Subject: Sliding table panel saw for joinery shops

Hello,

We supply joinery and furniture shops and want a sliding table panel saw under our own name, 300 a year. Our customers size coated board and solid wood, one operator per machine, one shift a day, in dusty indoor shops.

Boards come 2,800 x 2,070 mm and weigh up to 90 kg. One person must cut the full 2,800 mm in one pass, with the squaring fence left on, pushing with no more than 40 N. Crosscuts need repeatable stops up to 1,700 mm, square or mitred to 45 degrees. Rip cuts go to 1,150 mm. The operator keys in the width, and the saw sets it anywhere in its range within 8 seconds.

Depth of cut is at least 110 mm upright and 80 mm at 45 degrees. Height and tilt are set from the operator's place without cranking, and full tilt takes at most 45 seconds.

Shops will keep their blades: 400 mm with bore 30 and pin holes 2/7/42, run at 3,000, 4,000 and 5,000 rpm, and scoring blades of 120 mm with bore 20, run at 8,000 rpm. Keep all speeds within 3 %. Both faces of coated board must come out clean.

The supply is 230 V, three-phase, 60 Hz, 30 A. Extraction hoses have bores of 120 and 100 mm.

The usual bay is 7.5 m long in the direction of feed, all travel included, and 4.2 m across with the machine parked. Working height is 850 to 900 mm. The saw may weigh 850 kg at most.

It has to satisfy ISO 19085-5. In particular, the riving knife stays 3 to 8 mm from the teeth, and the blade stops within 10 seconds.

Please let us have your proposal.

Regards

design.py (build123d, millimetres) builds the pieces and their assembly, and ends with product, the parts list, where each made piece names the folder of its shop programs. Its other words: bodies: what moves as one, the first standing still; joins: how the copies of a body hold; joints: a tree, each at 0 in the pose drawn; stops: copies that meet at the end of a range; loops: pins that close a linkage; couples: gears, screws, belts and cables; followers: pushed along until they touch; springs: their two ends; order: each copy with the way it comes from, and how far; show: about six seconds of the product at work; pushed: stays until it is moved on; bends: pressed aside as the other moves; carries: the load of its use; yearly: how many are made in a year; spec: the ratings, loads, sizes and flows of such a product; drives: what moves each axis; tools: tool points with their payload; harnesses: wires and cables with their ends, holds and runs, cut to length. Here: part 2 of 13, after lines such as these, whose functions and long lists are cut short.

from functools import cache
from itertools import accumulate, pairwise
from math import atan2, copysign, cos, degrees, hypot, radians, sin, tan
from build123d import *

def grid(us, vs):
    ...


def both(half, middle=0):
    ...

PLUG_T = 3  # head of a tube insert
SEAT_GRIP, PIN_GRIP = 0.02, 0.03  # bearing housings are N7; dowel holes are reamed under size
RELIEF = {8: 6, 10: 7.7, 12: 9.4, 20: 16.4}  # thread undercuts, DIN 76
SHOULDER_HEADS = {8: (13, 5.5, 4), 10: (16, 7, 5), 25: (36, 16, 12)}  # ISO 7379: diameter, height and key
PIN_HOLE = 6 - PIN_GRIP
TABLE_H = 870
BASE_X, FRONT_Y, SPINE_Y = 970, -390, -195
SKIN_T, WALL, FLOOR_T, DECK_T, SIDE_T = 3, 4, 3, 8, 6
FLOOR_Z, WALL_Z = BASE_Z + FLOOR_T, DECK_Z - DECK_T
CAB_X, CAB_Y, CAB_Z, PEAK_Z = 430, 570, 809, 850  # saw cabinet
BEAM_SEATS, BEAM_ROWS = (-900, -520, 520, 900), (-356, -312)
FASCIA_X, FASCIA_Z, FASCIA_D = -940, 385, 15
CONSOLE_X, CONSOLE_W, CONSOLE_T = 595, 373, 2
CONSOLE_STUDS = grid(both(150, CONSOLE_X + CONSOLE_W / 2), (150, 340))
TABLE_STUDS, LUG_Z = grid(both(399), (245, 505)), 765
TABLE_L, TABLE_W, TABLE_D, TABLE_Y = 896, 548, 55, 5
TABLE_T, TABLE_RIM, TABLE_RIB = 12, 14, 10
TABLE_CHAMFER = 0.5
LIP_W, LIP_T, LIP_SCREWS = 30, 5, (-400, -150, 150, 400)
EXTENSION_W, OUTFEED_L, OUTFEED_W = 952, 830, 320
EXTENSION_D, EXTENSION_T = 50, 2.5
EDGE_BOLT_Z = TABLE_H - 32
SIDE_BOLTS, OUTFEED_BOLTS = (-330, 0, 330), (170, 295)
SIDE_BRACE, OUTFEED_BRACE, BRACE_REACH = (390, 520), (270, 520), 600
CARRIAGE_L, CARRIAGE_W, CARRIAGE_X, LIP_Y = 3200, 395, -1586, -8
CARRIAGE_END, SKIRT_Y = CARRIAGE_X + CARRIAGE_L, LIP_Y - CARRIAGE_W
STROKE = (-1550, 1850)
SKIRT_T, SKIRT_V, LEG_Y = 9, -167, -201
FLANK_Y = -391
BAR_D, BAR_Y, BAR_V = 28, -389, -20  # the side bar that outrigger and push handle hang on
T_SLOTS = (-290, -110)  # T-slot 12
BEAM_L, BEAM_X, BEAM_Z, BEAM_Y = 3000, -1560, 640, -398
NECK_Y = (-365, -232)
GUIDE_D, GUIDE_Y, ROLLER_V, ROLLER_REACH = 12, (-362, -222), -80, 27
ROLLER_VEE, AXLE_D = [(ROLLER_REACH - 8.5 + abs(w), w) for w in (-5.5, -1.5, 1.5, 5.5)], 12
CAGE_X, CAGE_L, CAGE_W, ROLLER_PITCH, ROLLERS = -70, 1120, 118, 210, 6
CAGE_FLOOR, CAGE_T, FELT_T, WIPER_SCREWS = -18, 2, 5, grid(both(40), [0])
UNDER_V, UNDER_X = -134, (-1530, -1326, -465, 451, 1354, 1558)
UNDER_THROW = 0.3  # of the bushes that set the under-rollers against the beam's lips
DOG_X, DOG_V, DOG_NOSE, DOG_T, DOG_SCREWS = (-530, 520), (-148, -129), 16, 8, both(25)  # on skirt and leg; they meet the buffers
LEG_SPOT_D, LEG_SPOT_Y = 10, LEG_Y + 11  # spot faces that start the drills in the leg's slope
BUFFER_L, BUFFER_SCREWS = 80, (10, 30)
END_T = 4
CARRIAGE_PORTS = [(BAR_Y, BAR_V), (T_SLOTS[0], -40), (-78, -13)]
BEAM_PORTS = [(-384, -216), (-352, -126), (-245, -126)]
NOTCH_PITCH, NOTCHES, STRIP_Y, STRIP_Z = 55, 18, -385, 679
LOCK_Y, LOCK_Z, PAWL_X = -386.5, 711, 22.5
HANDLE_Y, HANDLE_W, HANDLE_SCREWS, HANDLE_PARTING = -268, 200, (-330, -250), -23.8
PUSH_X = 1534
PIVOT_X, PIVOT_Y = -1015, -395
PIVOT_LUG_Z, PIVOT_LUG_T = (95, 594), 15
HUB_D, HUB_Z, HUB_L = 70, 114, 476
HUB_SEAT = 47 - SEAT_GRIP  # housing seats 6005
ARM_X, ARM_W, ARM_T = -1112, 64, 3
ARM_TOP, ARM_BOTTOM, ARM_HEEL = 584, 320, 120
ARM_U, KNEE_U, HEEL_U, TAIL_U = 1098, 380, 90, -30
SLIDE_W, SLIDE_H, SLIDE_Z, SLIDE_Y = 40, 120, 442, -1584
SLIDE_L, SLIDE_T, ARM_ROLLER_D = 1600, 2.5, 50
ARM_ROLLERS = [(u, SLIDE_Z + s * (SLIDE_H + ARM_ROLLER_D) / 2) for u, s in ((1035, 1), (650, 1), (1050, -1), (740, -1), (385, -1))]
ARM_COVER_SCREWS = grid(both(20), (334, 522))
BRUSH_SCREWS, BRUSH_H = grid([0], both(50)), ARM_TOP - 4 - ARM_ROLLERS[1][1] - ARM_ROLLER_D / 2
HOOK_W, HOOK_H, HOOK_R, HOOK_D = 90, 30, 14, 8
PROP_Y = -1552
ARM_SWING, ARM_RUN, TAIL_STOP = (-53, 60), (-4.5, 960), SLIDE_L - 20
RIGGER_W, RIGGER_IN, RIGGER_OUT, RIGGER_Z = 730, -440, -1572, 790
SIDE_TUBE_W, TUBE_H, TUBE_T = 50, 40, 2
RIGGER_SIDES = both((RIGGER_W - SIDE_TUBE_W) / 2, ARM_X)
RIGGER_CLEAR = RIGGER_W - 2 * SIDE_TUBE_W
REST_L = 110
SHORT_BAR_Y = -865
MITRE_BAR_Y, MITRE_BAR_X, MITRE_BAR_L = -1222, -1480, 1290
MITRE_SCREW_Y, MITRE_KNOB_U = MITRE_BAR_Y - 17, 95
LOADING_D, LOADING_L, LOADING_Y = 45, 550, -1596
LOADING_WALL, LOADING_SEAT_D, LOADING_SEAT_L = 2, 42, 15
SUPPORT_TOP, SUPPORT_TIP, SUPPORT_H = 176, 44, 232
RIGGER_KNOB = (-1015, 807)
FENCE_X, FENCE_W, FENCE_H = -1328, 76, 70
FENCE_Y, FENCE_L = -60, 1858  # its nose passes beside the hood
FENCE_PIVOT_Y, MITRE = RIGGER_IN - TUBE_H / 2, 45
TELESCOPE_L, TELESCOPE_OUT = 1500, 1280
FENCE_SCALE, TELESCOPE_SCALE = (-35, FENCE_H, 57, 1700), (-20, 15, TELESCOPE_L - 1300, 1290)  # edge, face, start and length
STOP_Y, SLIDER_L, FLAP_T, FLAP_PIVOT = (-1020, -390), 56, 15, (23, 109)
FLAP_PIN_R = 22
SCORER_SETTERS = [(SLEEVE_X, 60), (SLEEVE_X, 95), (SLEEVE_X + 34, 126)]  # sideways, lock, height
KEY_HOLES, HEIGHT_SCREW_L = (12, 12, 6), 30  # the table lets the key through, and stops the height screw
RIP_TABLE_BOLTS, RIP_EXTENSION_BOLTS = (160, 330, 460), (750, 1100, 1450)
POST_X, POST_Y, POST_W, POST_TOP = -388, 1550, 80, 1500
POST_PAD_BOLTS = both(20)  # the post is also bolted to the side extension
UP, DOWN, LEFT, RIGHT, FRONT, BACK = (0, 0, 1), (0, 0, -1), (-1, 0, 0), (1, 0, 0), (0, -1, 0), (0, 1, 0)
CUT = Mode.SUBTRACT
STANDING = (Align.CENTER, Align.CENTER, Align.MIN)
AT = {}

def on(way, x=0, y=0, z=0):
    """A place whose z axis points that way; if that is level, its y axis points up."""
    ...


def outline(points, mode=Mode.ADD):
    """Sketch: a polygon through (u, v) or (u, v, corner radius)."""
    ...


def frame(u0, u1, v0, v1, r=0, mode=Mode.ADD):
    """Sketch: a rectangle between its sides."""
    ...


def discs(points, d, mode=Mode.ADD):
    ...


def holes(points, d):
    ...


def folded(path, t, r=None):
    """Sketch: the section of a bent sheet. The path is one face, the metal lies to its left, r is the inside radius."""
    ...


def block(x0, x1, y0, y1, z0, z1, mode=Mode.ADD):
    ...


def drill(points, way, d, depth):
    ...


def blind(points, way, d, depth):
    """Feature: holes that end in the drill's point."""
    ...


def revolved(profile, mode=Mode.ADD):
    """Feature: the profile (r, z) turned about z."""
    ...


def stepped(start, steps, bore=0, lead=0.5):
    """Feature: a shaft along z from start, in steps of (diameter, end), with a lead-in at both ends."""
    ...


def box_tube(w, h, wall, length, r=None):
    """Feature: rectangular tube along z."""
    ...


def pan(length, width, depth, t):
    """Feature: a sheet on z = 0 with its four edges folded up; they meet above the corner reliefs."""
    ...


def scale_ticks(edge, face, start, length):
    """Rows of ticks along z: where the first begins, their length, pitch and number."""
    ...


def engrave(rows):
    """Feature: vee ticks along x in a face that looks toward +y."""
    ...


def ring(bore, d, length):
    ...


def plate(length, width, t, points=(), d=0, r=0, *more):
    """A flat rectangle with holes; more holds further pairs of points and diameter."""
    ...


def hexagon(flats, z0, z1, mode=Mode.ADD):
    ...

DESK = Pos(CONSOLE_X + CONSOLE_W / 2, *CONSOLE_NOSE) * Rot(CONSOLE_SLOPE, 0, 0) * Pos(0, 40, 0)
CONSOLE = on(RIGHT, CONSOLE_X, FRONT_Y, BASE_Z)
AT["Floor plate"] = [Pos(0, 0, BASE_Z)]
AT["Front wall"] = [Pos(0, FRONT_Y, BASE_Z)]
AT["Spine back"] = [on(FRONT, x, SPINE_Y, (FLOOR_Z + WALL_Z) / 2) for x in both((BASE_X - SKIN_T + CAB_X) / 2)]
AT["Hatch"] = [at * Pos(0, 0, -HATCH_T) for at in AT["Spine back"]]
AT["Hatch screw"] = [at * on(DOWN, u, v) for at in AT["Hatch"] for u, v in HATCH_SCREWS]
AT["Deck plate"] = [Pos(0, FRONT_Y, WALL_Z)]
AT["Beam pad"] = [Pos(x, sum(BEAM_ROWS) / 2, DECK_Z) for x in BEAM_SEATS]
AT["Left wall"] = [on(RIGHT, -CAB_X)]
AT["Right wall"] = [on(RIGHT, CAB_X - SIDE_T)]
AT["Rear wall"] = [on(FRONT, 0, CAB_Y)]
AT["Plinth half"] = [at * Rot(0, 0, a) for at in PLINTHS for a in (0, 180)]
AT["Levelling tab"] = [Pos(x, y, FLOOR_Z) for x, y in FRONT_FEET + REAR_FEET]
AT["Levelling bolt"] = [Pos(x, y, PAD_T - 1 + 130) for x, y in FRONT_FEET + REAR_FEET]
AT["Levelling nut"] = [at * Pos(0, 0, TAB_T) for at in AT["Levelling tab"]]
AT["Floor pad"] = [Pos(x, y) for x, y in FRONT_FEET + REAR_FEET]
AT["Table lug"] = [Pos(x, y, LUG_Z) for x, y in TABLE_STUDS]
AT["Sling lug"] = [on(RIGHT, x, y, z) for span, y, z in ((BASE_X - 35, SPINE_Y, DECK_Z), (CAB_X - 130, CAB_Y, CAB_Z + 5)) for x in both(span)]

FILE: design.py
AT["Fascia"] = [on(RIGHT, FASCIA_X, FRONT_Y, FASCIA_Z)]
AT["Console"] = [CONSOLE]
AT["Console cheek"] = [CONSOLE * Pos(0, 0, w) for w in (0, CONSOLE_W - 9)]
AT["Console stud"] = [on(BACK, x, FRONT_Y, z) for x, z in CONSOLE_STUDS]
AT["Console washer"] = [at * Pos(0, 0, SKIN_T) for at in AT["Console stud"]]
AT["Console nut"] = [at * Pos(0, 0, 1) for at in AT["Console washer"]]
AT["Desk plate"] = [DESK]


# --- Fixed tables


def table_ribs(stock=0):
    """Feature: the cast underside of the iron table."""
    inner = TABLE_L / 2 - TABLE_RIM
    with BuildPart(mode=Mode.PRIVATE) as sand:
        with BuildSketch(Plane.XY.offset(-TABLE_D)) as pockets:
            for x0, x1 in ((-inner, -165), (-165 + TABLE_RIB, 165 - TABLE_RIB), (165, inner)):
                for y0, y1 in ((-30, 235), (235 + TABLE_RIB, TABLE_W - TABLE_RIM)):
                    frame(x0, x1, y0, y1)
            for (x, y), width in zip(TABLE_STUDS, (44, 60) * 2):  # lugs for the studs
                frame(*both(32, x + copysign(16, x)), y - TABLE_Y - 22, y - TABLE_Y - 22 + width, mode=CUT)
            fillet(pockets.vertices(), 8)
        extrude(amount=TABLE_D - TABLE_T, taper=2)
        fillet(sand.edges().group_by(Axis.Z)[-1], 5)
    add(sand.part, mode=CUT)
    with BuildSketch(Plane.YZ) as run_out:  # toward the blade
        outline([(-stock, -TABLE_T), (35, -TABLE_T), (135, -TABLE_D), (-stock, -TABLE_D)])
    extrude(run_out.sketch, TABLE_L / 2 + stock, both=True, mode=CUT)


@cache
def make_iron_table():
    """The origin is the middle of the top edge along the blade. The M10 holes in the edges take eye bolts for lifting."""
    half, edge = TABLE_L / 2, EDGE_BOLT_Z - TABLE_H
    with BuildPart() as p:
        block(-half, half, 0, TABLE_W, -TABLE_D, 0)
        chamfer(p.edges().filter_by(Plane.XY).filter_by_position(Axis.Y, LIP_W, TABLE_W), TABLE_CHAMFER)
        table_ribs()
        blind([(x, y - TABLE_Y, -TABLE_D) for x, y in TABLE_STUDS], UP, 16, 34)
        block(-half, half, 0, LIP_W, -LIP_T, 0, CUT)
        drill([(x, LIP_W / 2) for x in LIP_SCREWS], DOWN, 5, TABLE_T)
        drill([(x, TABLE_W, edge) for x in SIDE_BOLTS], FRONT, 10, 20)
        drill([(-half, y - TABLE_Y, edge) for y in OUTFEED_BOLTS], RIGHT, 10, 20)
        drill([(half, y - TABLE_Y, edge) for y in RIP_TABLE_BOLTS], LEFT, 10, 20)
        for (x, y), d in zip(SCORER_SETTERS, KEY_HOLES):  # over the scorer's adjusters
            drill([(x, y - TABLE_Y)], DOWN, d, TABLE_T)
    return p.part


@cache
def make_table_lip():  # a soft strip beside the teeth
    with BuildPart() as p:
        block(*both(TABLE_L / 2), *both(LIP_W / 2), -LIP_T, 0)
        with Locations(*[(x, 0) for x in LIP_SCREWS]):
            CounterSinkHole(2.75, 5.6, counter_sink_angle=90)
    return p.part


@cache
def make_side_extension():
    edge, middle = TABLE_H - EDGE_BOLT_Z, TABLE_Y + TABLE_W + EXTENSION_W / 2
    with BuildPart() as p:
        pan(TABLE_L, EXTENSION_W, EXTENSION_D, EXTENSION_T)
        drill([(x, EXTENSION_W / 2, edge) for x in SIDE_BOLTS], FRONT, 11, EXTENSION_T)
        drill([(POST_X + u, -EXTENSION_W / 2, edge) for u in POST_PAD_BOLTS], BACK, 9, EXTENSION_T)
        drill([(TABLE_L / 2, middle - y, edge) for y in RIP_EXTENSION_BOLTS], LEFT, 11, EXTENSION_T)
    return p.part


@cache
def make_extension_rib():
    with BuildPart() as p:
        with BuildSketch():
            folded([(-20, 30), (-20, 0), (20, 0), (20, 30)], 2)
        extrude(amount=EXTENSION_W / 2 - 10, both=True)
    return p.part


@cache
def make_outfeed_extension():
    with BuildPart() as p:
        pan(OUTFEED_L, OUTFEED_W, EXTENSION_D, EXTENSION_T)
        drill([(OUTFEED_L / 2, TABLE_Y + OUTFEED_W / 2 - y, TABLE_H - EDGE_BOLT_Z) for y in OUTFEED_BOLTS], LEFT, 11, EXTENSION_T)
    return p.part


@cache
def make_extension_brace():
    top = TABLE_H - EXTENSION_T - SIDE_BRACE[1]
    with BuildPart() as p:
        with BuildSketch():
            folded([(BRACE_REACH + 50, top), (BRACE_REACH, top), (0, 35), (0, -20)], 5)
        extrude(amount=20, both=True)
        with BuildSketch(Plane.YZ):  # the slot sets the extension level
            SlotOverall(15, 9)
        extrude(amount=5, mode=CUT)
    return p.part


AT["Iron table"] = [Pos(0, TABLE_Y, TABLE_H)]
AT["Table lip"] = [Pos(0, TABLE_Y + LIP_W / 2, TABLE_H)]
AT["Lip screw"] = [Pos(x, TABLE_Y + LIP_W / 2, TABLE_H) for x in LIP_SCREWS]
AT["Table stud"] = [Pos(x, y, TABLE_H - TABLE_D + 25) for x, y in TABLE_STUDS]
AT["Table jack nut"] = [Pos(x, y, LUG_Z + 15) for x, y in TABLE_STUDS]
AT["Table lock nut"] = [on(DOWN, x, y, LUG_Z) for x, y in TABLE_STUDS]
AT["Side extension"] = [on(DOWN, 0, TABLE_Y + TABLE_W + EXTENSION_W / 2, TABLE_H)]
AT["Extension rib"] = [AT["Side extension"][0] * on(FRONT, x, 0, EXTENSION_T) for x in both(150)]
AT["Outfeed extension"] = [on(DOWN, -(TABLE_L + OUTFEED_L) / 2, TABLE_Y + OUTFEED_W / 2, TABLE_H)]
AT["Extension brace"] = [on(RIGHT, SIDE_BRACE[0], CAB_Y, SIDE_BRACE[1]), on(BACK, -CAB_X, *OUTFEED_BRACE)]
AT["Brace bolt"] = [at * on(RIGHT, 5) for at in AT["Extension brace"]]
AT["Brace nut"] = [at * on(LEFT, -t) for at, t in zip(AT["Extension brace"], (WALL, SIDE_T))]
AT["Side extension bolt"] = [on(BACK, x, TABLE_Y + TABLE_W + EXTENSION_T, EDGE_BOLT_Z) for x in SIDE_BOLTS]
AT["Outfeed bolt"] = [on(LEFT, -TABLE_L / 2 - EXTENSION_T, y, EDGE_BOLT_Z) for y in OUTFEED_BOLTS]


# --- Carriage and beam


def carriage_section():
    """Sketch (y, height): the outside of the sliding table."""
    inner = SKIRT_Y + SKIRT_T
    outline([(LIP_Y, 0), (-372, 0, 2), (-372, -14), (-380, -14), (-380, -26), (-372, -26), (-372, -44, 2), (FLANK_Y, -52, 3), (FLANK_Y, -75, 3),
             (SKIRT_Y, -87, 6), (SKIRT_Y, SKIRT_V, 2), (inner, SKIRT_V, 2), (inner, -90, 3), (-384, -80, 3), (-384, -55, 3), (LEG_Y, -55, 3),
             (LEG_Y, -143, 1), (-193, -143, 1), (-70, -20, 10), (-50, -12, 10), (LIP_Y, -3)])
    discs([(BAR_Y, BAR_V)], BAR_D)
    for y in T_SLOTS:
        frame(*both(6, y), -12, 0, mode=CUT)
        frame(*both(10, y), -20, -11.5, 1, CUT)


@cache
def make_sliding_table():
    with BuildPart() as p:
        with BuildSketch():
            carriage_section()
            for chamber in ([(-366, -6), (-305, -6), (-305, -25), (-297, -25), (-297, -50), (-346, -50), (-354, -41), (-366, -41)],
                            [(-275, -6), (-204, -6), (-204, -41), (-230, -41), (-238, -50), (-283, -50), (-283, -25), (-275, -25)],
                            [(-199, -6), (-125, -6), (-125, -25), (-83, -25), (-180, -122), (-195, -122), (-195, -48), (-199, -41)]):
                outline([(*corner, 2) for corner in chamber], CUT)
            holes([(y, ROLLER_V + ROLLER_REACH) for y in GUIDE_Y], GUIDE_D + 0.1)
        extrude(amount=CARRIAGE_L)
        drill(CARRIAGE_PORTS, UP, 6, 18)
        drill([(u, v, CARRIAGE_L) for u, v in CARRIAGE_PORTS], DOWN, 6, 18)
        drill([(SKIRT_Y, UNDER_V, x - CARRIAGE_X) for x in UNDER_X], RIGHT, 8, SKIRT_T)
        drill([(SKIRT_Y, UNDER_V, x - CARRIAGE_X) for x in UNDER_X], RIGHT, 32, 1)
        drill([(LEG_Y, UNDER_V, x - CARRIAGE_X) for x in UNDER_X], RIGHT, 8, 25)
        for y, x, v in zip((SKIRT_Y, LEG_Y), DOG_X, DOG_V):
            drill([(y, v, x - CARRIAGE_X + u) for u in DOG_SCREWS], RIGHT, 6, 30)
        for v, places in ((UNDER_V, UNDER_X), (DOG_V[1], [DOG_X[1] + u for u in DOG_SCREWS])):
            drill([(LEG_SPOT_Y + v - UNDER_V, v, x - CARRIAGE_X) for x in places], RIGHT, LEG_SPOT_D, 20)
        drill([(SKIRT_Y + SKIRT_T, LOCK_Z + 11 - TABLE_H, PAWL_X + w - CARRIAGE_X) for w in (16, 36)], LEFT, 4, 7.5)
    return p.part


@cache
def make_carriage_end_plate():
    with BuildPart() as p:
        with BuildSketch():
            carriage_section()
            frame(-386, LEG_Y, -62, -50)
            outline([(SKIRT_Y + 4, SKIRT_V), (-378, SKIRT_V, 3), (-378, -149, 3), (SKIRT_Y + 4, -149)])
            holes(CARRIAGE_PORTS + [(y, -35) for y in HANDLE_SCREWS], 6.6)
            holes([(LOCK_Y, LOCK_Z - TABLE_H)], 8.2)
        extrude(amount=END_T)
    return p.part


def beam_section():
    """Sketch (y, height): the outside of the lower beam, with the lips that the under-rollers run beneath."""
    foot, ledge, lip, seat = BEAM_Z - TABLE_H, STRIP_Z - TABLE_H, UNDER_V + 13, ROLLER_V - ROLLER_REACH + 2
    outline([(BEAM_Y, foot, 3), (-290, foot, 3), (NECK_Y[1], -172, 3), (NECK_Y[1], lip, 1), (-203, lip), (-203, -113, 2), (-210, seat), (-234, seat),
             (-240, -111), (-344, -111), (-350, seat), (-374, seat), (-392, -113, 2), (-392, lip), (NECK_Y[0], lip, 1), (NECK_Y[0], -174, 3),
             (STRIP_Y, -182), (STRIP_Y, ledge), (BEAM_Y, ledge, 3)])


@cache
def make_lower_beam():
    with BuildPart() as p:
        with BuildSketch():
            beam_section()
            outline([(-391, -220, 2), (-290, -220, 2), (-239, -169, 2), (-239, -119, 2), (-358, -119, 2), (-358, -179, 2), (-375, -186, 2),
                     (-375, -198, 2), (-391, -198, 2)], CUT)
            discs(BEAM_PORTS, 20)
            holes([(y, ROLLER_V - ROLLER_REACH) for y in GUIDE_Y], GUIDE_D + 0.1)
        extrude(amount=BEAM_L)
        drill(BEAM_PORTS, UP, 6, 18)
        drill([(u, v, BEAM_L) for u, v in BEAM_PORTS], DOWN, 6, 18)
        drill([(y, BEAM_Z - TABLE_H, x - BEAM_X) for x, y in grid(BEAM_SEATS, BEAM_ROWS)], BACK, 14, 10)
        drill([(STRIP_Y, STRIP_Z + 5 - TABLE_H, BEAM_L / 2 + w + u) for w, u in grid(STRIPS, STRIP_SCREWS)], RIGHT, 4, 16)
        for way, y, x in zip((RIGHT, LEFT), NECK_Y, BUFFER_X):
            drill([(y, UNDER_V, x - BEAM_X + way[0] * u) for u in BUFFER_SCREWS], way, 5, 9)
    return p.part


@cache
def make_beam_end_plate():
    with BuildPart() as p:
        with BuildSketch():
            beam_section()
            holes(BEAM_PORTS, 6.6)
        extrude(amount=END_T)
    return p.part


@cache
def make_beam_nut_plate():
    return plate(60, 68, 12, [(0, y - sum(BEAM_ROWS) / 2) for y in BEAM_ROWS], 12, 4)


@cache
def make_lower_guide():
    with BuildPart() as p:
        Cylinder(GUIDE_D / 2, BEAM_L, align=STANDING)
    return p.part


@cache
def make_upper_guide():
    with BuildPart() as p:
        Cylinder(GUIDE_D / 2, CARRIAGE_L, align=STANDING)
    return p.part


@cache
def make_notch_strip():
    with BuildPart() as p:
        with BuildSketch():
            frame(*both(NOTCHES * NOTCH_PITCH / 2), 0, 21)
            with Locations((0, 21)), GridLocations(NOTCH_PITCH, 0, NOTCHES, 1):
                Rectangle(20.4, 22, mode=CUT)
            holes([(u, 5) for u in STRIP_SCREWS], 4.5)
        extrude(amount=3)
    return p.part


@cache
def make_buffer():
    """Its free half gives 15 when the loaded carriage arrives at half a metre a second."""
    with BuildPart() as p:
        block(*both(BUFFER_L / 2), -10, 10, 0, 12)
        with Locations(*[(u, 0, 12) for u in BUFFER_SCREWS]):
            CounterBoreHole(2.75, 5, 6)
    return p.part


@cache
def make_roller_cage():
    with BuildPart() as p:
        pan(CAGE_L, CAGE_W, 31, CAGE_T)
        drill([(u, -CAGE_W / 2, -CAGE_FLOOR) for u in ROLLER_U], BACK, AXLE_D + 0.3, CAGE_W)
        drill([(-CAGE_L / 2, u, v - CAGE_FLOOR) for u, v in WIPER_SCREWS], RIGHT, 5.5, CAGE_L)
    return p.part


@cache
def make_rod_wiper():  # sweeps the four guide rods ahead of the rollers
    rods = [y - sum(GUIDE_Y) / 2 for y in GUIDE_Y]
    return plate(rods[1] - rods[0] + 20, 48, FELT_T, WIPER_SCREWS, 5.5, 2, (grid(rods, both(ROLLER_REACH)), GUIDE_D - 0.4))


@cache
def make_wiper_plate():
    return plate(GUIDE_Y[1] - GUIDE_Y[0] + 16, 36, CAGE_T, WIPER_SCREWS, 5.5, 3)


@cache
def make_carriage_roller():  # a 90 degree vee that bears on the rods
    bore = (AXLE_D - PIN_GRIP) / 2
    with BuildPart() as p:
        revolved([(bore, -9), (23.5, -9), (24, -8.5), *ROLLER_VEE, (24, 8.5), (23.5, 9), (10, 9, 0.6), (10, 10.7), (bore + 0.5, 10.7), (bore, 10.2)])
    return p.part


@cache
def make_roller_axle():
    half = (GUIDE_Y[1] - GUIDE_Y[0]) / 2 + 9
    with BuildPart() as p:
        stepped(-half, [(AXLE_D, half)])
    return p.part


@cache
def make_under_bush():
    """An eccentric: it is turned by its flats until the roller touches, and the axle then clamps it."""
    with BuildPart() as p:
        revolved([(0, 0), (8, 0), (8, 2), (4.99, 2), (4.99, 9.5), (4.7, 9.8), (0, 9.8)])
        block(-8, 8, -7, 7, 0, 10, Mode.INTERSECT)
        drill([(UNDER_THROW, 0)], UP, 8, 10)
    return p.part


@cache
def make_under_axle():
    with BuildPart() as p:
        stepped(-8, [(8, -0.5), (RELIEF[8], 2), (7.98, 10), (14, 15)], lead=0.8)
        hexagon(5, 12, 15, CUT)
        drill([(0, 0, 15)], DOWN, 5.1, 4.5)
    return p.part


@cache
def make_stop_dog():
    nose = DOG_NOSE / 2
    with BuildPart() as p:
        with BuildSketch(Plane.XZ.offset(6)):
            outline([(-40, 0), (40, 0), (40, DOG_T), (nose, DOG_T, 6), (nose, 27, 1), (-nose, 27, 1), (-nose, DOG_T, 6), (-40, DOG_T)])
        extrude(amount=-25)
        drill([(u, 0) for u in DOG_SCREWS], UP, 6.6, DOG_T)
    return p.part


@cache
def make_lock_rod():
    with BuildPart() as p:
        Cylinder(4, CARRIAGE_END + END_T + 26 - (PAWL_X - 10), align=STANDING)
    return p.part


@cache
def make_lock_pawl():
    """Its two flats meet the skirt at the ends of a quarter turn."""
    flat = LOCK_Y - SKIRT_Y - SKIRT_T - 0.1
    with BuildPart() as p:
        with BuildSketch():
            outline([(-flat, -flat, flat), (20, -flat, 4), (20, 0, 2), (flat, flat), (-flat, flat)])
            holes([(0, 0)], 8)
        extrude(amount=10, both=True)
        drill([(0, 0)], RIGHT, 5, 20)
    return p.part


@cache
def make_lock_bearing():
    side = LOCK_Y - SKIRT_Y - SKIRT_T
    with BuildPart() as p:
        block(-side, side, -7, 16, 0, 32)
        drill([(0, 0)], UP, 8.2, 32)
        drill([(-side, 11, w) for w in (6, 26)], RIGHT, 4.5, 20)
    return p.part


@cache
def make_lock_lever():
    with BuildPart() as p:
        with BuildSketch():
            outline([(8, -8, 7), (8, 8, 7), (-40, 16, 2), (-40, 10, 2), (-14, -8, 4)])
        extrude(amount=26)
        block(-37, -20, 8.5, 12.5, 26, 40)
        drill([(0, 0)], UP, 8, 26)
        drill([(0, 0, 13)], BACK, 5, 14)
    return p.part


def end_handle_casting():
    """Feature: a loop with draft from the parting, and stock on its back."""
    with BuildSketch(Plane.XY.offset(HANDLE_PARTING)) as plan:
        outline([(-4, -HANDLE_W / 2, 3), (140, -HANDLE_W / 2, 20), (140, HANDLE_W / 2, 20), (-4, HANDLE_W / 2, 3)])
        frame(18, 108, *both(HANDLE_W / 2 - 18), 18, CUT)
    extrude(plan.sketch, 55, both=True, taper=1.5)
    with BuildSketch(Plane.XZ) as side:
        outline([(-4, -10), (138, -12, 12), (130, -54, 8), (60, -74, 150), (-4, -68)])
    extrude(side.sketch, HANDLE_W, both=True, mode=Mode.INTERSECT)


@cache
def make_end_handle():
    with BuildPart() as p:
        end_handle_casting()
        split(bisect_by=Plane.YZ)
        drill([(0, y - HANDLE_Y, -35) for y in HANDLE_SCREWS], RIGHT, 6, 25)
        drill([(0, CARRIAGE_PORTS[1][0] - HANDLE_Y, CARRIAGE_PORTS[1][1])], RIGHT, 12, 25)
    return p.part


def hook_section(depth, drop):
    """Sketch about the side bar's centre: a jaw round the bar, and a leg down the carriage's flank."""
    face = SKIRT_Y - BAR_Y
    outline([(-depth, 19.5, 3), (9, 19.5, 1), (9, -21, 1), (face, -21, 10), (face, -drop, 1), (-depth, -drop, 3)])
    holes([(0, 0)], BAR_D + 0.3)


@cache
def make_push_block():
    with BuildPart() as p:
        with BuildSketch():
            hook_section(31, 54)
        extrude(amount=33, both=True)
        drill([(-31, -14, -14)], RIGHT, 10, 19)
        drill([(-31, -42, 6)], RIGHT, 8, 20)
    return p.part


@cache
def make_push_handle():
    with BuildPart() as p:
        stepped(-15, [(10, -2.5), (RELIEF[10], 0), (25, 176)], lead=1)
        drill([(0, 0, 176)], DOWN, 16, 15)
    return p.part


@cache
def make_round_plug(d, stem, depth, t):
    with BuildPart() as p:
        stepped(-depth, [(stem, 0), (d, t)], lead=0.4)
    return p.part


STRIPS, STRIP_SCREWS = ([k * notches * NOTCH_PITCH for k in (-1, 0, 1)] for notches in (NOTCHES, NOTCHES / 2 - 1))
BUFFER_X = [x + end + copysign((DOG_NOSE + BUFFER_L) / 2, end) for x, end in zip(DOG_X, reversed(STROKE))]
ROLLER_U = [(k - (ROLLERS - 1) / 2) * ROLLER_PITCH for k in range(ROLLERS)]
AT["Lower beam"] = [on(RIGHT, BEAM_X, 0, TABLE_H)]
AT["Beam nut plate"] = [Pos(x, sum(BEAM_ROWS) / 2, BEAM_Z + 10) for x in BEAM_SEATS]
AT["Beam bolt"] = [on(DOWN, x, y, WALL_Z) for x, y in grid(BEAM_SEATS, BEAM_ROWS)]
AT["Lower guide"] = [on(RIGHT, BEAM_X, y, TABLE_H + ROLLER_V - ROLLER_REACH) for y in GUIDE_Y]
AT["Beam end plate"] = [on(RIGHT, x, 0, TABLE_H) for x in (BEAM_X - END_T, BEAM_X + BEAM_L)]
AT["Beam end screw"] = [on(way, x, y, TABLE_H + v) for way, x in ((LEFT, BEAM_X - END_T), (RIGHT, BEAM_X + BEAM_L + END_T)) for y, v in BEAM_PORTS]
AT["Notch strip"] = [on(FRONT, BEAM_X + BEAM_L / 2 + w, STRIP_Y, STRIP_Z) for w in STRIPS]
AT["Strip screw"] = [at * Pos(u, 5, 3) for at in AT["Notch strip"] for u in STRIP_SCREWS]
AT["Buffer"] = [on(way, x, y, TABLE_H + UNDER_V) for way, x, y in zip((FRONT, BACK), BUFFER_X, NECK_Y)]
AT["Buffer screw"] = [at * Pos(u, 0, 6) for at in AT["Buffer"] for u in BUFFER_SCREWS]
CAGE = Pos(CAGE_X, sum(GUIDE_Y) / 2, TABLE_H + ROLLER_V)
AT["Roller cage"] = [CAGE * Pos(0, 0, CAGE_FLOOR)]
AT["Rod wiper"] = [CAGE * on(way, u) for way, u in zip((LEFT, RIGHT), both(CAGE_L / 2))]
AT["Wiper plate"] = [at * Pos(0, 0, FELT_T) for at in AT["Rod wiper"]]
AT["Wiper screw"] = [at * Pos(u, v, CAGE_T) for at in AT["Wiper plate"] for u, v in WIPER_SCREWS]
AT["Wiper nut"] = [at * on(DOWN, u, v, -CAGE_T) for at in AT["Rod wiper"] for u, v in WIPER_SCREWS]
AT["Roller axle"] = [CAGE * on(BACK, u) for u in ROLLER_U]
AT["Carriage roller"] = [on(way, CAGE_X + u, y, TABLE_H + ROLLER_V) for u in ROLLER_U for way, y in zip((BACK, FRONT), GUIDE_Y)]
AT["Sliding table"] = [on(RIGHT, CARRIAGE_X, 0, TABLE_H)]
AT["Upper guide"] = [on(RIGHT, CARRIAGE_X, y, TABLE_H + ROLLER_V + ROLLER_REACH) for y in GUIDE_Y]
AT["Carriage end plate"] = [on(RIGHT, x, 0, TABLE_H) for x in (CARRIAGE_X - END_T, CARRIAGE_END)]
AT["Carriage end screw"] = [on(way, x, y, TABLE_H + v) for way, x in ((LEFT, CARRIAGE_X - END_T), (RIGHT, CARRIAGE_END + END_T)) for y, v in CARRIAGE_PORTS]
UNDER_ROWS = ((BACK, SKIRT_Y + SKIRT_T), (FRONT, LEG_Y))
AT["Under axle"] = [on(way, x, y, TABLE_H + UNDER_V) for way, y in UNDER_ROWS for x in UNDER_X]
AT["Stop dog"] = [on(way, x, y, TABLE_H + v) * Rot(0, 0, a) for (way, y), x, v, a in zip(UNDER_ROWS, DOG_X, DOG_V, (0, 180))]
AT["Dog screw"] = [at * Pos(u, 0, DOG_T) for at in AT["Stop dog"] for u in DOG_SCREWS]
AT["Under bush"] = [at * Pos(-UNDER_THROW, 0) for at in AT["Under axle"]]
AT["Under roller"] = [at * Pos(0, 0, 2) for at in AT["Under bush"]]
AT["Skirt plug"] = [on(FRONT, x, SKIRT_Y, TABLE_H + UNDER_V) for x in UNDER_X]
AT["Lock bearing"] = [on(RIGHT, PAWL_X + 10, LOCK_Y, LOCK_Z)]
AT["Lock bearing screw"] = [on(BACK, PAWL_X + w, 2 * LOCK_Y - SKIRT_Y - SKIRT_T, LOCK_Z + 11) for w in (16, 36)]
AT["End handle"] = [Pos(CARRIAGE_END + END_T, HANDLE_Y, TABLE_H)]
AT["End handle screw"] = [on(LEFT, CARRIAGE_END, y, TABLE_H - 35) for y in HANDLE_SCREWS]
AT["Push block"] = [on(RIGHT, PUSH_X, BAR_Y, TABLE_H + BAR_V)]
AT["Push handle"] = [AT["Push block"][0] * on(LEFT, -31, -14, -14)]
AT["Push handle plug"] = [AT["Push handle"][0] * Pos(0, 0, 176)]
AT["Push knob"] = [on(FRONT, PUSH_X + 6, FLANK_Y - 40, TABLE_H + BAR_V - 42)]
AT["Lock rod"] = [on(RIGHT, PAWL_X - 10, LOCK_Y, LOCK_Z)]
AT["Lock pawl"] = [on(RIGHT, PAWL_X, LOCK_Y, LOCK_Z)]
AT["Lock lever"] = [on(RIGHT, CARRIAGE_END + END_T + 0.6, LOCK_Y, LOCK_Z)]
AT["Lock washer"] = [on(RIGHT, CARRIAGE_END + END_T, LOCK_Y, LOCK_Z)]
AT["Lock set screw"] = [AT["Lock pawl"][0] * on(RIGHT, 9), AT["Lock lever"][0] * on(BACK, 0, 9, 13)]


# --- Swing arm


@cache
def make_pivot_lug():
    wall = -BASE_X - PIVOT_X
    with BuildPart() as p:
        with BuildSketch():
            outline([(wall, 13), (wall, 110), (-32, 25, 30), (-32, -32, 31), (25, -32, 25)])
            holes([(0, 0)], 25)
        extrude(amount=PIVOT_LUG_T)
    return p.part


@cache
def make_pivot_shaft():
    with BuildPart() as p:
        stepped(-PIVOT_SPAN - 30, [(20, 1 - PIVOT_SPAN), (RELIEF[20], 5 - PIVOT_SPAN), (24.98, 0), (35, 8)], lead=1.6)
    return p.part


@cache
def make_pivot_spacer():
    return ring(25.2, 32, HUB_Z - PIVOT_LUG_Z[0] - PIVOT_LUG_T)


@cache
def make_pivot_sleeve():
    return ring(26, 32, HUB_L - 24)


def arm_hub(seat):
    end = [(20, 12), (seat / 2, 12), (seat / 2, (49 - seat) / 2), (24.5, 0), (HUB_D / 2, 0)]
    with BuildPart() as p:
        revolved([*end, *[(r, HUB_L - z) for r, z in reversed(end)]])
    return p.part


@cache
def make_arm_hub():
    return arm_hub(HUB_SEAT)


@cache
def make_arm_spacer():
    with BuildPart() as p:
        box_tube(PIVOT_X - ARM_X - (ARM_W + HUB_D) / 2, 80, 3, ARM_TOP - ARM_HEEL)
    return p.part


@cache
def make_arm_cheek():
    with BuildPart() as p:
        with BuildSketch():
            outline([(TAIL_U, ARM_TOP), (TAIL_U, ARM_HEEL), (HEEL_U, ARM_HEEL, 8), (KNEE_U, ARM_BOTTOM, 4), (ARM_U, ARM_BOTTOM), (ARM_U, ARM_TOP)])
            holes(ARM_ROLLERS, 12.4)
        extrude(amount=ARM_T)
    return p.part


@cache
def make_arm_top():
    middle = (ARM_U + TAIL_U) / 2 - ARM_ROLLERS[1][0]
    return plate(ARM_W - 2 * ARM_T, ARM_U - TAIL_U, 4, [(u, middle + v) for u, v in BRUSH_SCREWS], 5.5)


@cache
def make_arm_bottom():
    with BuildPart() as p:
        with BuildSketch():
            folded([(TAIL_U, ARM_HEEL), (HEEL_U, ARM_HEEL), (KNEE_U, ARM_BOTTOM), (ARM_U, ARM_BOTTOM)], 4)
        extrude(amount=ARM_W / 2 - ARM_T, both=True)
    return p.part


@cache
def make_arm_tie():
    return plate(ARM_W - 2 * ARM_T, 20, 8, grid(both(20), [0]), 5)


@cache
def make_arm_cover():
    with BuildPart() as p:
        with BuildSketch():
            frame(*both(ARM_W / 2), ARM_BOTTOM, ARM_TOP, 4)
            frame(*both(SLIDE_W / 2 + 1), *both(SLIDE_H / 2 + 1, SLIDE_Z), 4, CUT)
            holes(ARM_COVER_SCREWS, 5.5)
        extrude(amount=3)
    return p.part


@cache
def make_roller_brush():
    """A block brush under the top of the arm keeps chips off the inner top roller."""
    with BuildPart() as p:
        add(plate(36, 120, 10, BRUSH_SCREWS, 5, 4))
        block(-15, 15, -20, 20, 10, BRUSH_H)
    return p.part


@cache
def make_arm_wiper():
    with BuildPart() as p:
        with BuildSketch():
            RectangleRounded(SLIDE_W + 16, SLIDE_H + 16, 3)
            RectangleRounded(SLIDE_W - 0.4, SLIDE_H - 0.4, 4, mode=CUT)
        extrude(amount=FELT_T)
    return p.part


@cache
def make_arm_stop_bar():  # the buffer on the slide's tail meets it
    return plate(ARM_W - 2 * ARM_T, 30, 8)


@cache
def make_arm_hook():
    with BuildPart() as p:
        with BuildLine(Plane.XZ):
            FilletPolyline((0, 0), (0, HOOK_H), (HOOK_W, HOOK_H), (HOOK_W, 0), radius=HOOK_R)
        with BuildSketch():
            Circle(HOOK_D / 2)
        sweep()
    return p.part


@cache
def make_arm_roller():  # flanged to guide the slide
    r, w, seat = ARM_ROLLER_D / 2, SLIDE_W / 2 + 0.3, 13.96  # housing seats 6001
    side = [(r, w), (r + 5, w), (r + 5, 24), (seat + 0.5, 24), (seat, 23.5), (seat, 16), (11, 16)]
    with BuildPart() as p:
        revolved([*side, *[(u, -z) for u, z in reversed(side)]])
    return p.part


@cache
def make_roller_sleeve():  # between the inner rings
    return ring(13, 16, 32)


@cache
def make_roller_spacer():
    with BuildPart() as p:
        stepped(0, [(16, 1), (24, ARM_W / 2 - ARM_T - 24)], bore=12.2, lead=0.3)
    return p.part


@cache
def make_arm_slide():
    with BuildPart() as p:
        box_tube(SLIDE_W, SLIDE_H, SLIDE_T, SLIDE_L, 4)
        drill([(0, -SLIDE_H / 2, PROP_Y - SLIDE_Y)], BACK, 30, SLIDE_H)
        drill([(0, SLIDE_H / 2, TAIL_STOP)], FRONT, 9, SLIDE_T)
    return p.part


@cache
def make_prop_bush():
    with BuildPart() as p:
        stepped(-SLIDE_H, [(30, 0)], bore=20)
        drill([(0, 0, -40)], DOWN, 21, SLIDE_H)
    return p.part


@cache
def make_slide_stop():
    return plate(30, 45, 8, r=2)


@cache
def make_prop():
    with BuildPart() as p:
        revolved([(0, -130), (8.4, -130), (10, -128.4), (10, -1), (9, 0), (7.95, 0), (7.95, 29), (6.95, 30), (0, 30)])
    return p.part


PIVOT_SPAN = PIVOT_LUG_Z[1] - PIVOT_LUG_Z[0] + PIVOT_LUG_T
ARM_END = PIVOT_Y - ARM_U
AT["Pivot lug"] = [Pos(PIVOT_X, PIVOT_Y, z) for z in PIVOT_LUG_Z]
AT["Pivot shaft"] = [Pos(PIVOT_X, PIVOT_Y, PIVOT_LUG_Z[1] + PIVOT_LUG_T)]
AT["Pivot nut"] = [on(DOWN, PIVOT_X, PIVOT_Y, PIVOT_LUG_Z[0])]
HUB_ENDS = [on(DOWN, PIVOT_X, PIVOT_Y, HUB_Z), Pos(PIVOT_X, PIVOT_Y, HUB_Z + HUB_L)]
AT["Pivot spacer"] = HUB_ENDS
AT["Pivot sleeve"] = [Pos(PIVOT_X, PIVOT_Y, HUB_Z + 12)]
AT["Pivot inner ring"] = [at * Pos(0, 0, -12) for at in HUB_ENDS]
AT["Pivot outer ring"] = AT["Pivot inner ring"]
AT["Arm hub"] = [Pos(PIVOT_X, PIVOT_Y, HUB_Z)]
AT["Arm spacer"] = [Pos((PIVOT_X - HUB_D / 2 + ARM_X + ARM_W / 2) / 2, PIVOT_Y - 15, ARM_HEEL)]
AT["Arm cheek"] = [on(LEFT, x + ARM_T / 2, PIVOT_Y) for x in both((ARM_W - ARM_T) / 2, ARM_X)]
AT["Arm top"] = [Pos(ARM_X, PIVOT_Y - (ARM_U + TAIL_U) / 2, ARM_TOP - 4)]
AT["Arm bottom"] = [on(LEFT, ARM_X, PIVOT_Y)]
AT["Arm tie"] = [on(BACK, ARM_X, ARM_END, z) for _, z in ARM_COVER_SCREWS[:2]]
AT["Arm cover"] = [on(FRONT, ARM_X, ARM_END)]
AT["Arm cover screw"] = [on(FRONT, ARM_X + u, ARM_END - 3, z) for u, z in ARM_COVER_SCREWS]
AT["Arm wiper"] = [on(BACK, ARM_X, ARM_END, SLIDE_Z)]
AT["Roller brush"] = [on(DOWN, ARM_X, PIVOT_Y - ARM_ROLLERS[1][0], ARM_TOP - 4)]
AT["Brush screw"] = [AT["Roller brush"][0] * on(DOWN, u, v, -4) for u, v in BRUSH_SCREWS]
AT["Arm stop bar"] = [on(FRONT, ARM_X, SLIDE_Y + TAIL_STOP - 10 - ARM_RUN[1], SLIDE_Z + SLIDE_H / 2 + 18)]
AT["Arm hook"] = [on(RIGHT, ARM_X + ARM_W / 2, ARM_END + 65, 352)]
AT["Arm roller"] = [on(RIGHT, ARM_X, PIVOT_Y - u, z) for u, z in ARM_ROLLERS]
AT["Roller sleeve"] = [at * Pos(0, 0, -16) for at in AT["Arm roller"]]
AT["Arm roller bearing"] = [at * end * Pos(0, 0, 16) for at in AT["Arm roller"] for end in (on(UP), on(DOWN))]
AT["Roller spacer"] = [at * Pos(0, 0, 8) for at in AT["Arm roller bearing"]]
AT["Arm roller bolt"] = [at * Pos(0, 0, ARM_W / 2) for at in AT["Arm roller"]]
AT["Arm roller nut"] = [at * on(DOWN, 0, 0, -ARM_W / 2) for at in AT["Arm roller"]]
AT["Arm slide"] = [on(BACK, ARM_X, SLIDE_Y, SLIDE_Z)]
AT["Slide plug"] = [on(FRONT, ARM_X, SLIDE_Y, SLIDE_Z)]
AT["Prop bush"] = [Pos(ARM_X, PROP_Y, SLIDE_Z + SLIDE_H / 2)]
AT["Slide stop"] = [on(FRONT, ARM_X, ARM_END - 3 + ARM_RUN[0], SLIDE_Z + SLIDE_H / 2 + 22.5)]
AT["Tail buffer"] = [Pos(ARM_X, SLIDE_Y + TAIL_STOP, SLIDE_Z + SLIDE_H / 2)]
AT["Tail screw"] = [AT["Tail buffer"][0] * Pos(0, 0, 16)]
AT["Tail nut"] = [AT["Tail buffer"][0] * on(DOWN, 0, 0, -SLIDE_T)]
AT["Prop"] = [Pos(ARM_X, PROP_Y, RIGGER_Z - SUPPORT_H - 12)]
AT["Prop nut"] = AT["Prop bush"]


# --- Outrigger


@cache
def make_side_tube():
    with BuildPart() as p:
        box_tube(SIDE_TUBE_W, TUBE_H, TUBE_T, RIGGER_IN - RIGGER_OUT)
        drill([(-SIDE_TUBE_W / 2, 0, w) for w in (175, 255)], RIGHT, 12, SIDE_TUBE_W)
        drill([(0, -TUBE_H / 2, RIGGER_IN - MITRE_SCREW_Y)], BACK, 6.6, TUBE_H)
        drill([(-SIDE_TUBE_W / 2, 0, RIGGER_IN - y) for y in SQUARING_Y], RIGHT, 16, SIDE_TUBE_W)
    return p.part


@cache
def make_fence_rest():
    with BuildPart() as p:
        box_tube(SIDE_TUBE_W, TUBE_H, TUBE_T, REST_L)
    return p.part


@cache
def make_inner_cross_tube():
    start = ARM_X - RIGGER_CLEAR / 2
    with BuildPart() as p:
        box_tube(TUBE_H, 2 * TUBE_H, TUBE_T, RIGGER_CLEAR)
        drill([(0, -TUBE_H, FENCE_X - start)], BACK, 10.2, 2 * TUBE_H)
        drill([(-TUBE_H / 2, RIGGER_KNOB[1] - RIGGER_Z - TUBE_H, RIGGER_KNOB[0] - start)], RIGHT, 11, TUBE_H)
    return p.part


@cache
def make_outer_cross_tube():
    with BuildPart() as p:
        box_tube(TUBE_H, TUBE_H, TUBE_T, RIGGER_CLEAR)
    return p.part


@cache
def make_diagonal():
    with BuildPart() as p:
        box_tube(30, 30, TUBE_T, RIGGER_CLEAR + 100)
        with Locations(Pos(0, 0, RIGGER_CLEAR / 2 + 50) * Rot(0, DIAGONAL, 0)):
            Box(500, 100, RIGGER_CLEAR, mode=Mode.INTERSECT)
    return p.part


@cache
def make_short_bar():
    with BuildPart() as p:
        box_tube(80, TUBE_H, TUBE_T, RIGGER_W - 2 * PLUG_T)
    return p.part


@cache
def make_mitre_bar():
    with BuildPart() as p:
        box_tube(60, TUBE_H, 3, MITRE_BAR_L, 4)
        with BuildSketch(Plane.XZ):  # the slot ends at square and at 45 degrees
            with Locations((0, FENCE_X - MITRE_BAR_X + (MITRE_RUN - MITRE_KNOB_U) / 2)):
                SlotCenterToCenter(MITRE_RUN + MITRE_KNOB_U, 10.2, rotation=90)
        extrude(amount=-TUBE_H, mode=CUT)
        drill([(0, -TUBE_H / 2, MITRE_BAR_L - 50)], BACK, 5.5, 3)
        drill([(MITRE_SCREW_Y - MITRE_BAR_Y, -TUBE_H / 2, x - MITRE_BAR_X) for x in RIGGER_SIDES], BACK, 6.6, 3)
        drill([(MITRE_SCREW_Y - MITRE_BAR_Y, 0, x - MITRE_BAR_X) for x in RIGGER_SIDES], BACK, 11, TUBE_H)
        engrave(MITRE_TICKS)
    return p.part


@cache
def make_rigger_hook():
    with BuildPart() as p:
        with BuildSketch():
            hook_section(BAR_Y - RIGGER_IN, 85)
        extrude(amount=SIDE_TUBE_W / 2, both=True)
    return p.part


@cache
def make_knob_boss():
    return ring(10, 22, 12)


@cache
def make_support_face():
    with BuildPart() as p:
        with BuildSketch():
            outline([(-SUPPORT_TOP / 2, 0), (-SUPPORT_TIP / 2, -SUPPORT_H), (SUPPORT_TIP / 2, -SUPPORT_H), (SUPPORT_TOP / 2, 0)])
        extrude(amount=3)
    return p.part


@cache
def make_support_side():
    return plate(30, round(hypot(SUPPORT_H, (SUPPORT_TOP - SUPPORT_TIP) / 2)) - 1, 3)

@cache
def make_support_foot():
    return plate(SUPPORT_TIP, 36, 12, [(0, 0)], 16, 2)


@cache
def make_roller_bracket():
    with BuildPart() as p:
        with BuildSketch():
            outline([(RIGGER_OUT - LOADING_Y, -50), (RIGGER_OUT - LOADING_Y, 14, 4), (-14, 14, 12), (-14, -36, 10)])
            holes([(0, 0)], 8.2)
        extrude(amount=5)
    return p.part


@cache
def make_loading_roller():
    with BuildPart() as p:
        Cylinder(LOADING_D / 2, LOADING_L, align=STANDING)
        Hole(LOADING_D / 2 - LOADING_WALL)
        for way, z in ((UP, 0), (DOWN, LOADING_L)):
            drill([(0, 0, z)], way, LOADING_SEAT_D, LOADING_SEAT_L + 1)
    return p.part


@cache
def make_roller_end():
    with BuildPart() as p:
        stepped(-LOADING_SEAT_L, [(LOADING_SEAT_D + 0.15, 0), (LOADING_D - 1, 3)], bore=12.1)
    return p.part


@cache
def make_loading_axle():
    with BuildPart() as p:
        Cylinder(6, LOADING_L + 7)
        drill([(0, 0, -LOADING_L / 2 - 3.5), (0, 0, LOADING_L / 2 - 14.5)], UP, 8, 18)
    return p.part


SQUARING_Y, DIAGONAL = (-1499, -1475), 15
MITRE_RUN = FENCE_PIVOT_Y - MITRE_BAR_Y
MITRE_TICKS = [((-25, TUBE_H / 2, FENCE_X - MITRE_BAR_X + (MITRE_RUN + 25) * tan(radians(a)) + FENCE_W / 2 / cos(radians(a))), 8 if a % 5 else 16, 0, 1)
               for a in range(MITRE + 1)]  # a degree each, read at the fence's face
LOWER_Z, UPPER_Z = RIGGER_Z + TUBE_H / 2, TABLE_H - TUBE_H / 2
LOADING_Z = TABLE_H - 0.5 - LOADING_D / 2
SUPPORT_LEAN = degrees(atan2((SUPPORT_TOP - SUPPORT_TIP) / 2, SUPPORT_H))
AT["Side tube"] = [on(FRONT, x, RIGGER_IN, LOWER_Z) for x in RIGGER_SIDES]
AT["Fence rest"] = [on(FRONT, x, y, UPPER_Z) for x in RIGGER_SIDES for y in (RIGGER_IN, RIGGER_OUT + REST_L)]
AT["Inner cross tube"] = [on(RIGHT, ARM_X - RIGGER_CLEAR / 2, FENCE_PIVOT_Y, RIGGER_Z + TUBE_H)]
AT["Outer cross tube"] = [on(RIGHT, ARM_X - RIGGER_CLEAR / 2, PROP_Y, LOWER_Z)]
AT["Diagonal"] = [on(RIGHT, ARM_X, -1320, LOWER_Z) * Rot(0, -DIAGONAL, 0) * Pos(0, 0, -RIGGER_CLEAR / 2 - 50)]
AT["Short bar"] = [on(RIGHT, ARM_X - RIGGER_W / 2 + PLUG_T, SHORT_BAR_Y, UPPER_Z)]
AT["Mitre bar"] = [on(RIGHT, MITRE_BAR_X, MITRE_BAR_Y, UPPER_Z)]
AT["Mitre bar screw"] = [Pos(x, MITRE_SCREW_Y, RIGGER_Z + TUBE_H + 3) for x in RIGGER_SIDES]
AT["Mitre bar strap"] = [on(DOWN, x, MITRE_SCREW_Y, RIGGER_Z) for x in RIGGER_SIDES]
AT["Mitre bar nut"] = [at * Pos(0, 0, 10) for at in AT["Mitre bar strap"]]
AT["Mitre bar end screw"] = [on(DOWN, MITRE_BAR_X + MITRE_BAR_L - 50, MITRE_BAR_Y, TABLE_H - TUBE_H)]
AT["Mitre bar end nut"] = [AT["Mitre bar end screw"][0] * on(DOWN, 0, 0, -3)]
AT["Side tube plug"] = [on(FRONT, x, RIGGER_OUT, LOWER_Z) for x in RIGGER_SIDES]
AT["Fence rest plug"] = [on(FRONT, x, RIGGER_OUT, UPPER_Z) for x in RIGGER_SIDES]
AT["Side hole plug"] = [on(RIGHT, ARM_X + RIGGER_W / 2, y, LOWER_Z) for y in SQUARING_Y]
AT["Short bar plug"] = [on(way, x, SHORT_BAR_Y, UPPER_Z) for way, x in zip((LEFT, RIGHT), both(RIGGER_W / 2 - PLUG_T, ARM_X))]
AT["Mitre bar plug"] = [on(way, x, MITRE_BAR_Y, UPPER_Z) for way, x in ((LEFT, MITRE_BAR_X), (RIGHT, MITRE_BAR_X + MITRE_BAR_L))]
AT["Rigger hook"] = [on(RIGHT, x, BAR_Y, TABLE_H + BAR_V) for x in RIGGER_SIDES]
AT["Knob boss"] = [on(FRONT, RIGGER_KNOB[0], RIGGER_IN - TUBE_H, RIGGER_KNOB[1])]
AT["Rigger knob"] = [on(FRONT, RIGGER_KNOB[0], FLANK_Y - 110, RIGGER_KNOB[1])]
AT["Support face"] = [on(way, ARM_X, y, RIGGER_Z) for way, y in zip((FRONT, BACK), both(15, PROP_Y))]
AT["Support side"] = [on(way, x, PROP_Y, RIGGER_Z - SUPPORT_H / 2) * Rot(SUPPORT_LEAN, 0, 0) * Pos(0, 0, -1.5) for way, x in zip((LEFT, RIGHT), both((SUPPORT_TOP + SUPPORT_TIP) / 4 - 2, ARM_X))]
AT["Support foot"] = [on(DOWN, ARM_X, PROP_Y, RIGGER_Z - SUPPORT_H)]
LOADING_ENDS = [on(way, x, LOADING_Y, LOADING_Z) for way, x in zip((LEFT, RIGHT), both(LOADING_L / 2, ARM_X))]
AT["Roller bracket"] = [on(RIGHT, x - 2.5, LOADING_Y, LOADING_Z) for x in both(LOADING_L / 2 + 6, ARM_X)]
AT["Loading axle"] = [on(RIGHT, ARM_X, LOADING_Y, LOADING_Z)]
AT["Loading axle screw"] = [at * Pos(0, 0, 8.5) for at in LOADING_ENDS]
AT["Loading roller"] = [on(RIGHT, ARM_X - LOADING_L / 2, LOADING_Y, LOADING_Z)]
AT["Roller end"] = LOADING_ENDS


# --- Crosscut fence and flip stops


@cache
def make_crosscut_fence():
    with BuildPart() as p:
        with BuildSketch():
            frame(*both(FENCE_W / 2), 0, FENCE_H, 2)
            frame(-30.3, 30.3, *both(15.3, FENCE_H / 2), 2, CUT)
            for s in (-1, 1):  # a T-slot between two chambers, above and below
                with Locations((0, FENCE_H / 2 + s * 27.5)):
                    RectangleRounded(22, 7, 0.5, mode=CUT)
                with Locations((0, FENCE_H / 2 + s * 33)):
                    Rectangle(10.4, 5, mode=CUT)
                with Locations(*grid(both(24.5), [FENCE_H / 2 + s * 25])):
                    RectangleRounded(20, 13, 2, mode=CUT)
        extrude(amount=FENCE_L)
        drill([(0, 0, FENCE_L - 140)], BACK, 8, FENCE_H / 2)
        engrave(scale_ticks(*FENCE_SCALE))
    return p.part


@cache
def make_fence_telescope():
    with BuildPart() as p:
        box_tube(60, 30, 2, TELESCOPE_L, 3)
        engrave(scale_ticks(*TELESCOPE_SCALE))
    return p.part


def fence_cap(w, h):
    """A cored head on a hollow plug, for a chamber w by h. Its ribs crush to take up the extrusion's tolerance."""
    with BuildPart() as p:
        with BuildSketch() as head:
            RectangleRounded(FENCE_W - 1, FENCE_H - 1, 4)
        extrude(amount=5, taper=1)
        extrude(offset(head.sketch, -2.2, mode=Mode.PRIVATE), 2.5, taper=1, mode=CUT)
        with BuildSketch(Plane.XY.offset(2.5)):
            RectangleRounded(w - 0.4, h - 0.4, 2.5)
        extrude(amount=-17.5, taper=1)
        with BuildSketch(Plane.XY.offset(-15)):
            RectangleRounded(w - 3.6, h - 3.6, 1.6)
        extrude(amount=17.5, taper=1, mode=CUT)
        fillet(p.edges().filter_by_position(Axis.Z, 2.4, 2.6).filter_by(Plane.XY), 0.7)
        with Locations(*[(u, v, -12) for u, v in grid(both(w / 4), both(h / 2 - 0.6)) + grid(both(w / 2 - 0.6), [0])]):
            Cone(0.6, 0.9, 15, align=STANDING)
    return p.part


@cache
def make_telescope_cap():
    return fence_cap(56, 26)


@cache
def make_fence_nose():
    return fence_cap(60.6, 30.6)


@cache
def make_mitre_slider():  # runs inside the mitre bar
    return plate(MITRE_KNOB_U + 30, 50, 12, [(-MITRE_KNOB_U / 2, 0)], 10, 4, ([(MITRE_KNOB_U / 2, 0)], 10 - PIN_GRIP))


@cache
def make_pivot_slot_nut():
    return plate(21, 40, 6, [(0, 0)], 10, 2)


@cache
def make_mitre_bar_strap():
    return plate(SIDE_TUBE_W, 80, 10, [(0, 0)], 6.6, 4)


@cache
def make_stop_slider():
    """The origin is on the fence's sole, in the face that carries the flap."""
    u, v = FLAP_PIVOT
    with BuildPart() as p:
        with BuildSketch():
            outline([(-24, FENCE_H + 0.2), (36, FENCE_H + 0.2), (36, v + 13, 12), (10, v + 13, 12), (10, 100, 3), (-24, 100, 8)])
            frame(-5, 5, FENCE_H - 5, FENCE_H + 1)
            frame(-10.5, 10.5, FENCE_H - 10, FENCE_H - 4)
        extrude(amount=-SLIDER_L)
        drill([FLAP_PIVOT], DOWN, 6, 15)
        blind([(u, v - FLAP_PIN_R)], DOWN, PIN_HOLE, 12)
        blind([(0, 100, -SLIDER_L / 2)], FRONT, 6.6, 22)
        drill([(0, 100, -SLIDER_L / 2)], FRONT, 6, 50)
    return p.part


@cache
def make_stop_flap():
    """Drawn hanging down, about its pivot: its back lies on the fence, and its finger meets the pin when it is up."""
    back = FENCE_W / 2 - FLAP_PIVOT[0]
    with BuildPart() as p:
        with BuildSketch():
            outline([(back, -106, 3), (88, -106, 30), (114, -5, 110), (70, 66, 50), (back, 70, 14), (back, 11), (-26, 11, 3), (-26, 3, 1), (-12, 3),
                     (-12, -12, 11), (back, -12)])
            outline([(28, -96, 5), (79, -96, 20), (96, -24, 5), (28, -24, 5)], CUT)
            outline([(28, -14, 5), (96, -14, 5), (92, 4, 40), (63, 56, 36), (28, 58, 6)], CUT)
            holes([(0, 0)], 8.03)
        extrude(amount=FLAP_T)
    return p.part


FENCE_END = FENCE_Y - FENCE_L
STOP_GAP = STOP_Y[1] - STOP_Y[0] - SLIDER_L - FLAP_T - 1 - SHOULDER_HEADS[8][1]
STOP_RUN = ((-STOP_GAP, STOP_Y[0] - FENCE_END), (STOP_Y[1] + SLIDER_L - FENCE_Y, STOP_GAP))
SLIDERS = [on(FRONT, FENCE_X, y, TABLE_H) for y in STOP_Y]
FLAP_AXES = [at * Pos(*FLAP_PIVOT) for at in SLIDERS]
AT["Crosscut fence"] = [on(FRONT, FENCE_X, FENCE_Y, TABLE_H)]
AT["Fence nose"] = [on(BACK, FENCE_X, FENCE_Y, TABLE_H + FENCE_H / 2)]
AT["Pivot slot nut"] = [Pos(FENCE_X, FENCE_PIVOT_Y, TABLE_H + 4)]
AT["Fence pivot stud"] = [Pos(FENCE_X, FENCE_PIVOT_Y, TABLE_H + 11)]
AT["Fence pivot knob"] = [on(DOWN, FENCE_X, FENCE_PIVOT_Y, RIGGER_Z)]
AT["Telescope knob"] = [on(DOWN, FENCE_X, FENCE_END + 140, TABLE_H + FENCE_H / 2 - 15 - 35)]
AT["Fence telescope"] = [on(BACK, FENCE_X, FENCE_END, TABLE_H + FENCE_H / 2)]
AT["Telescope cap"] = [on(FRONT, FENCE_X, FENCE_END, TABLE_H + FENCE_H / 2)]
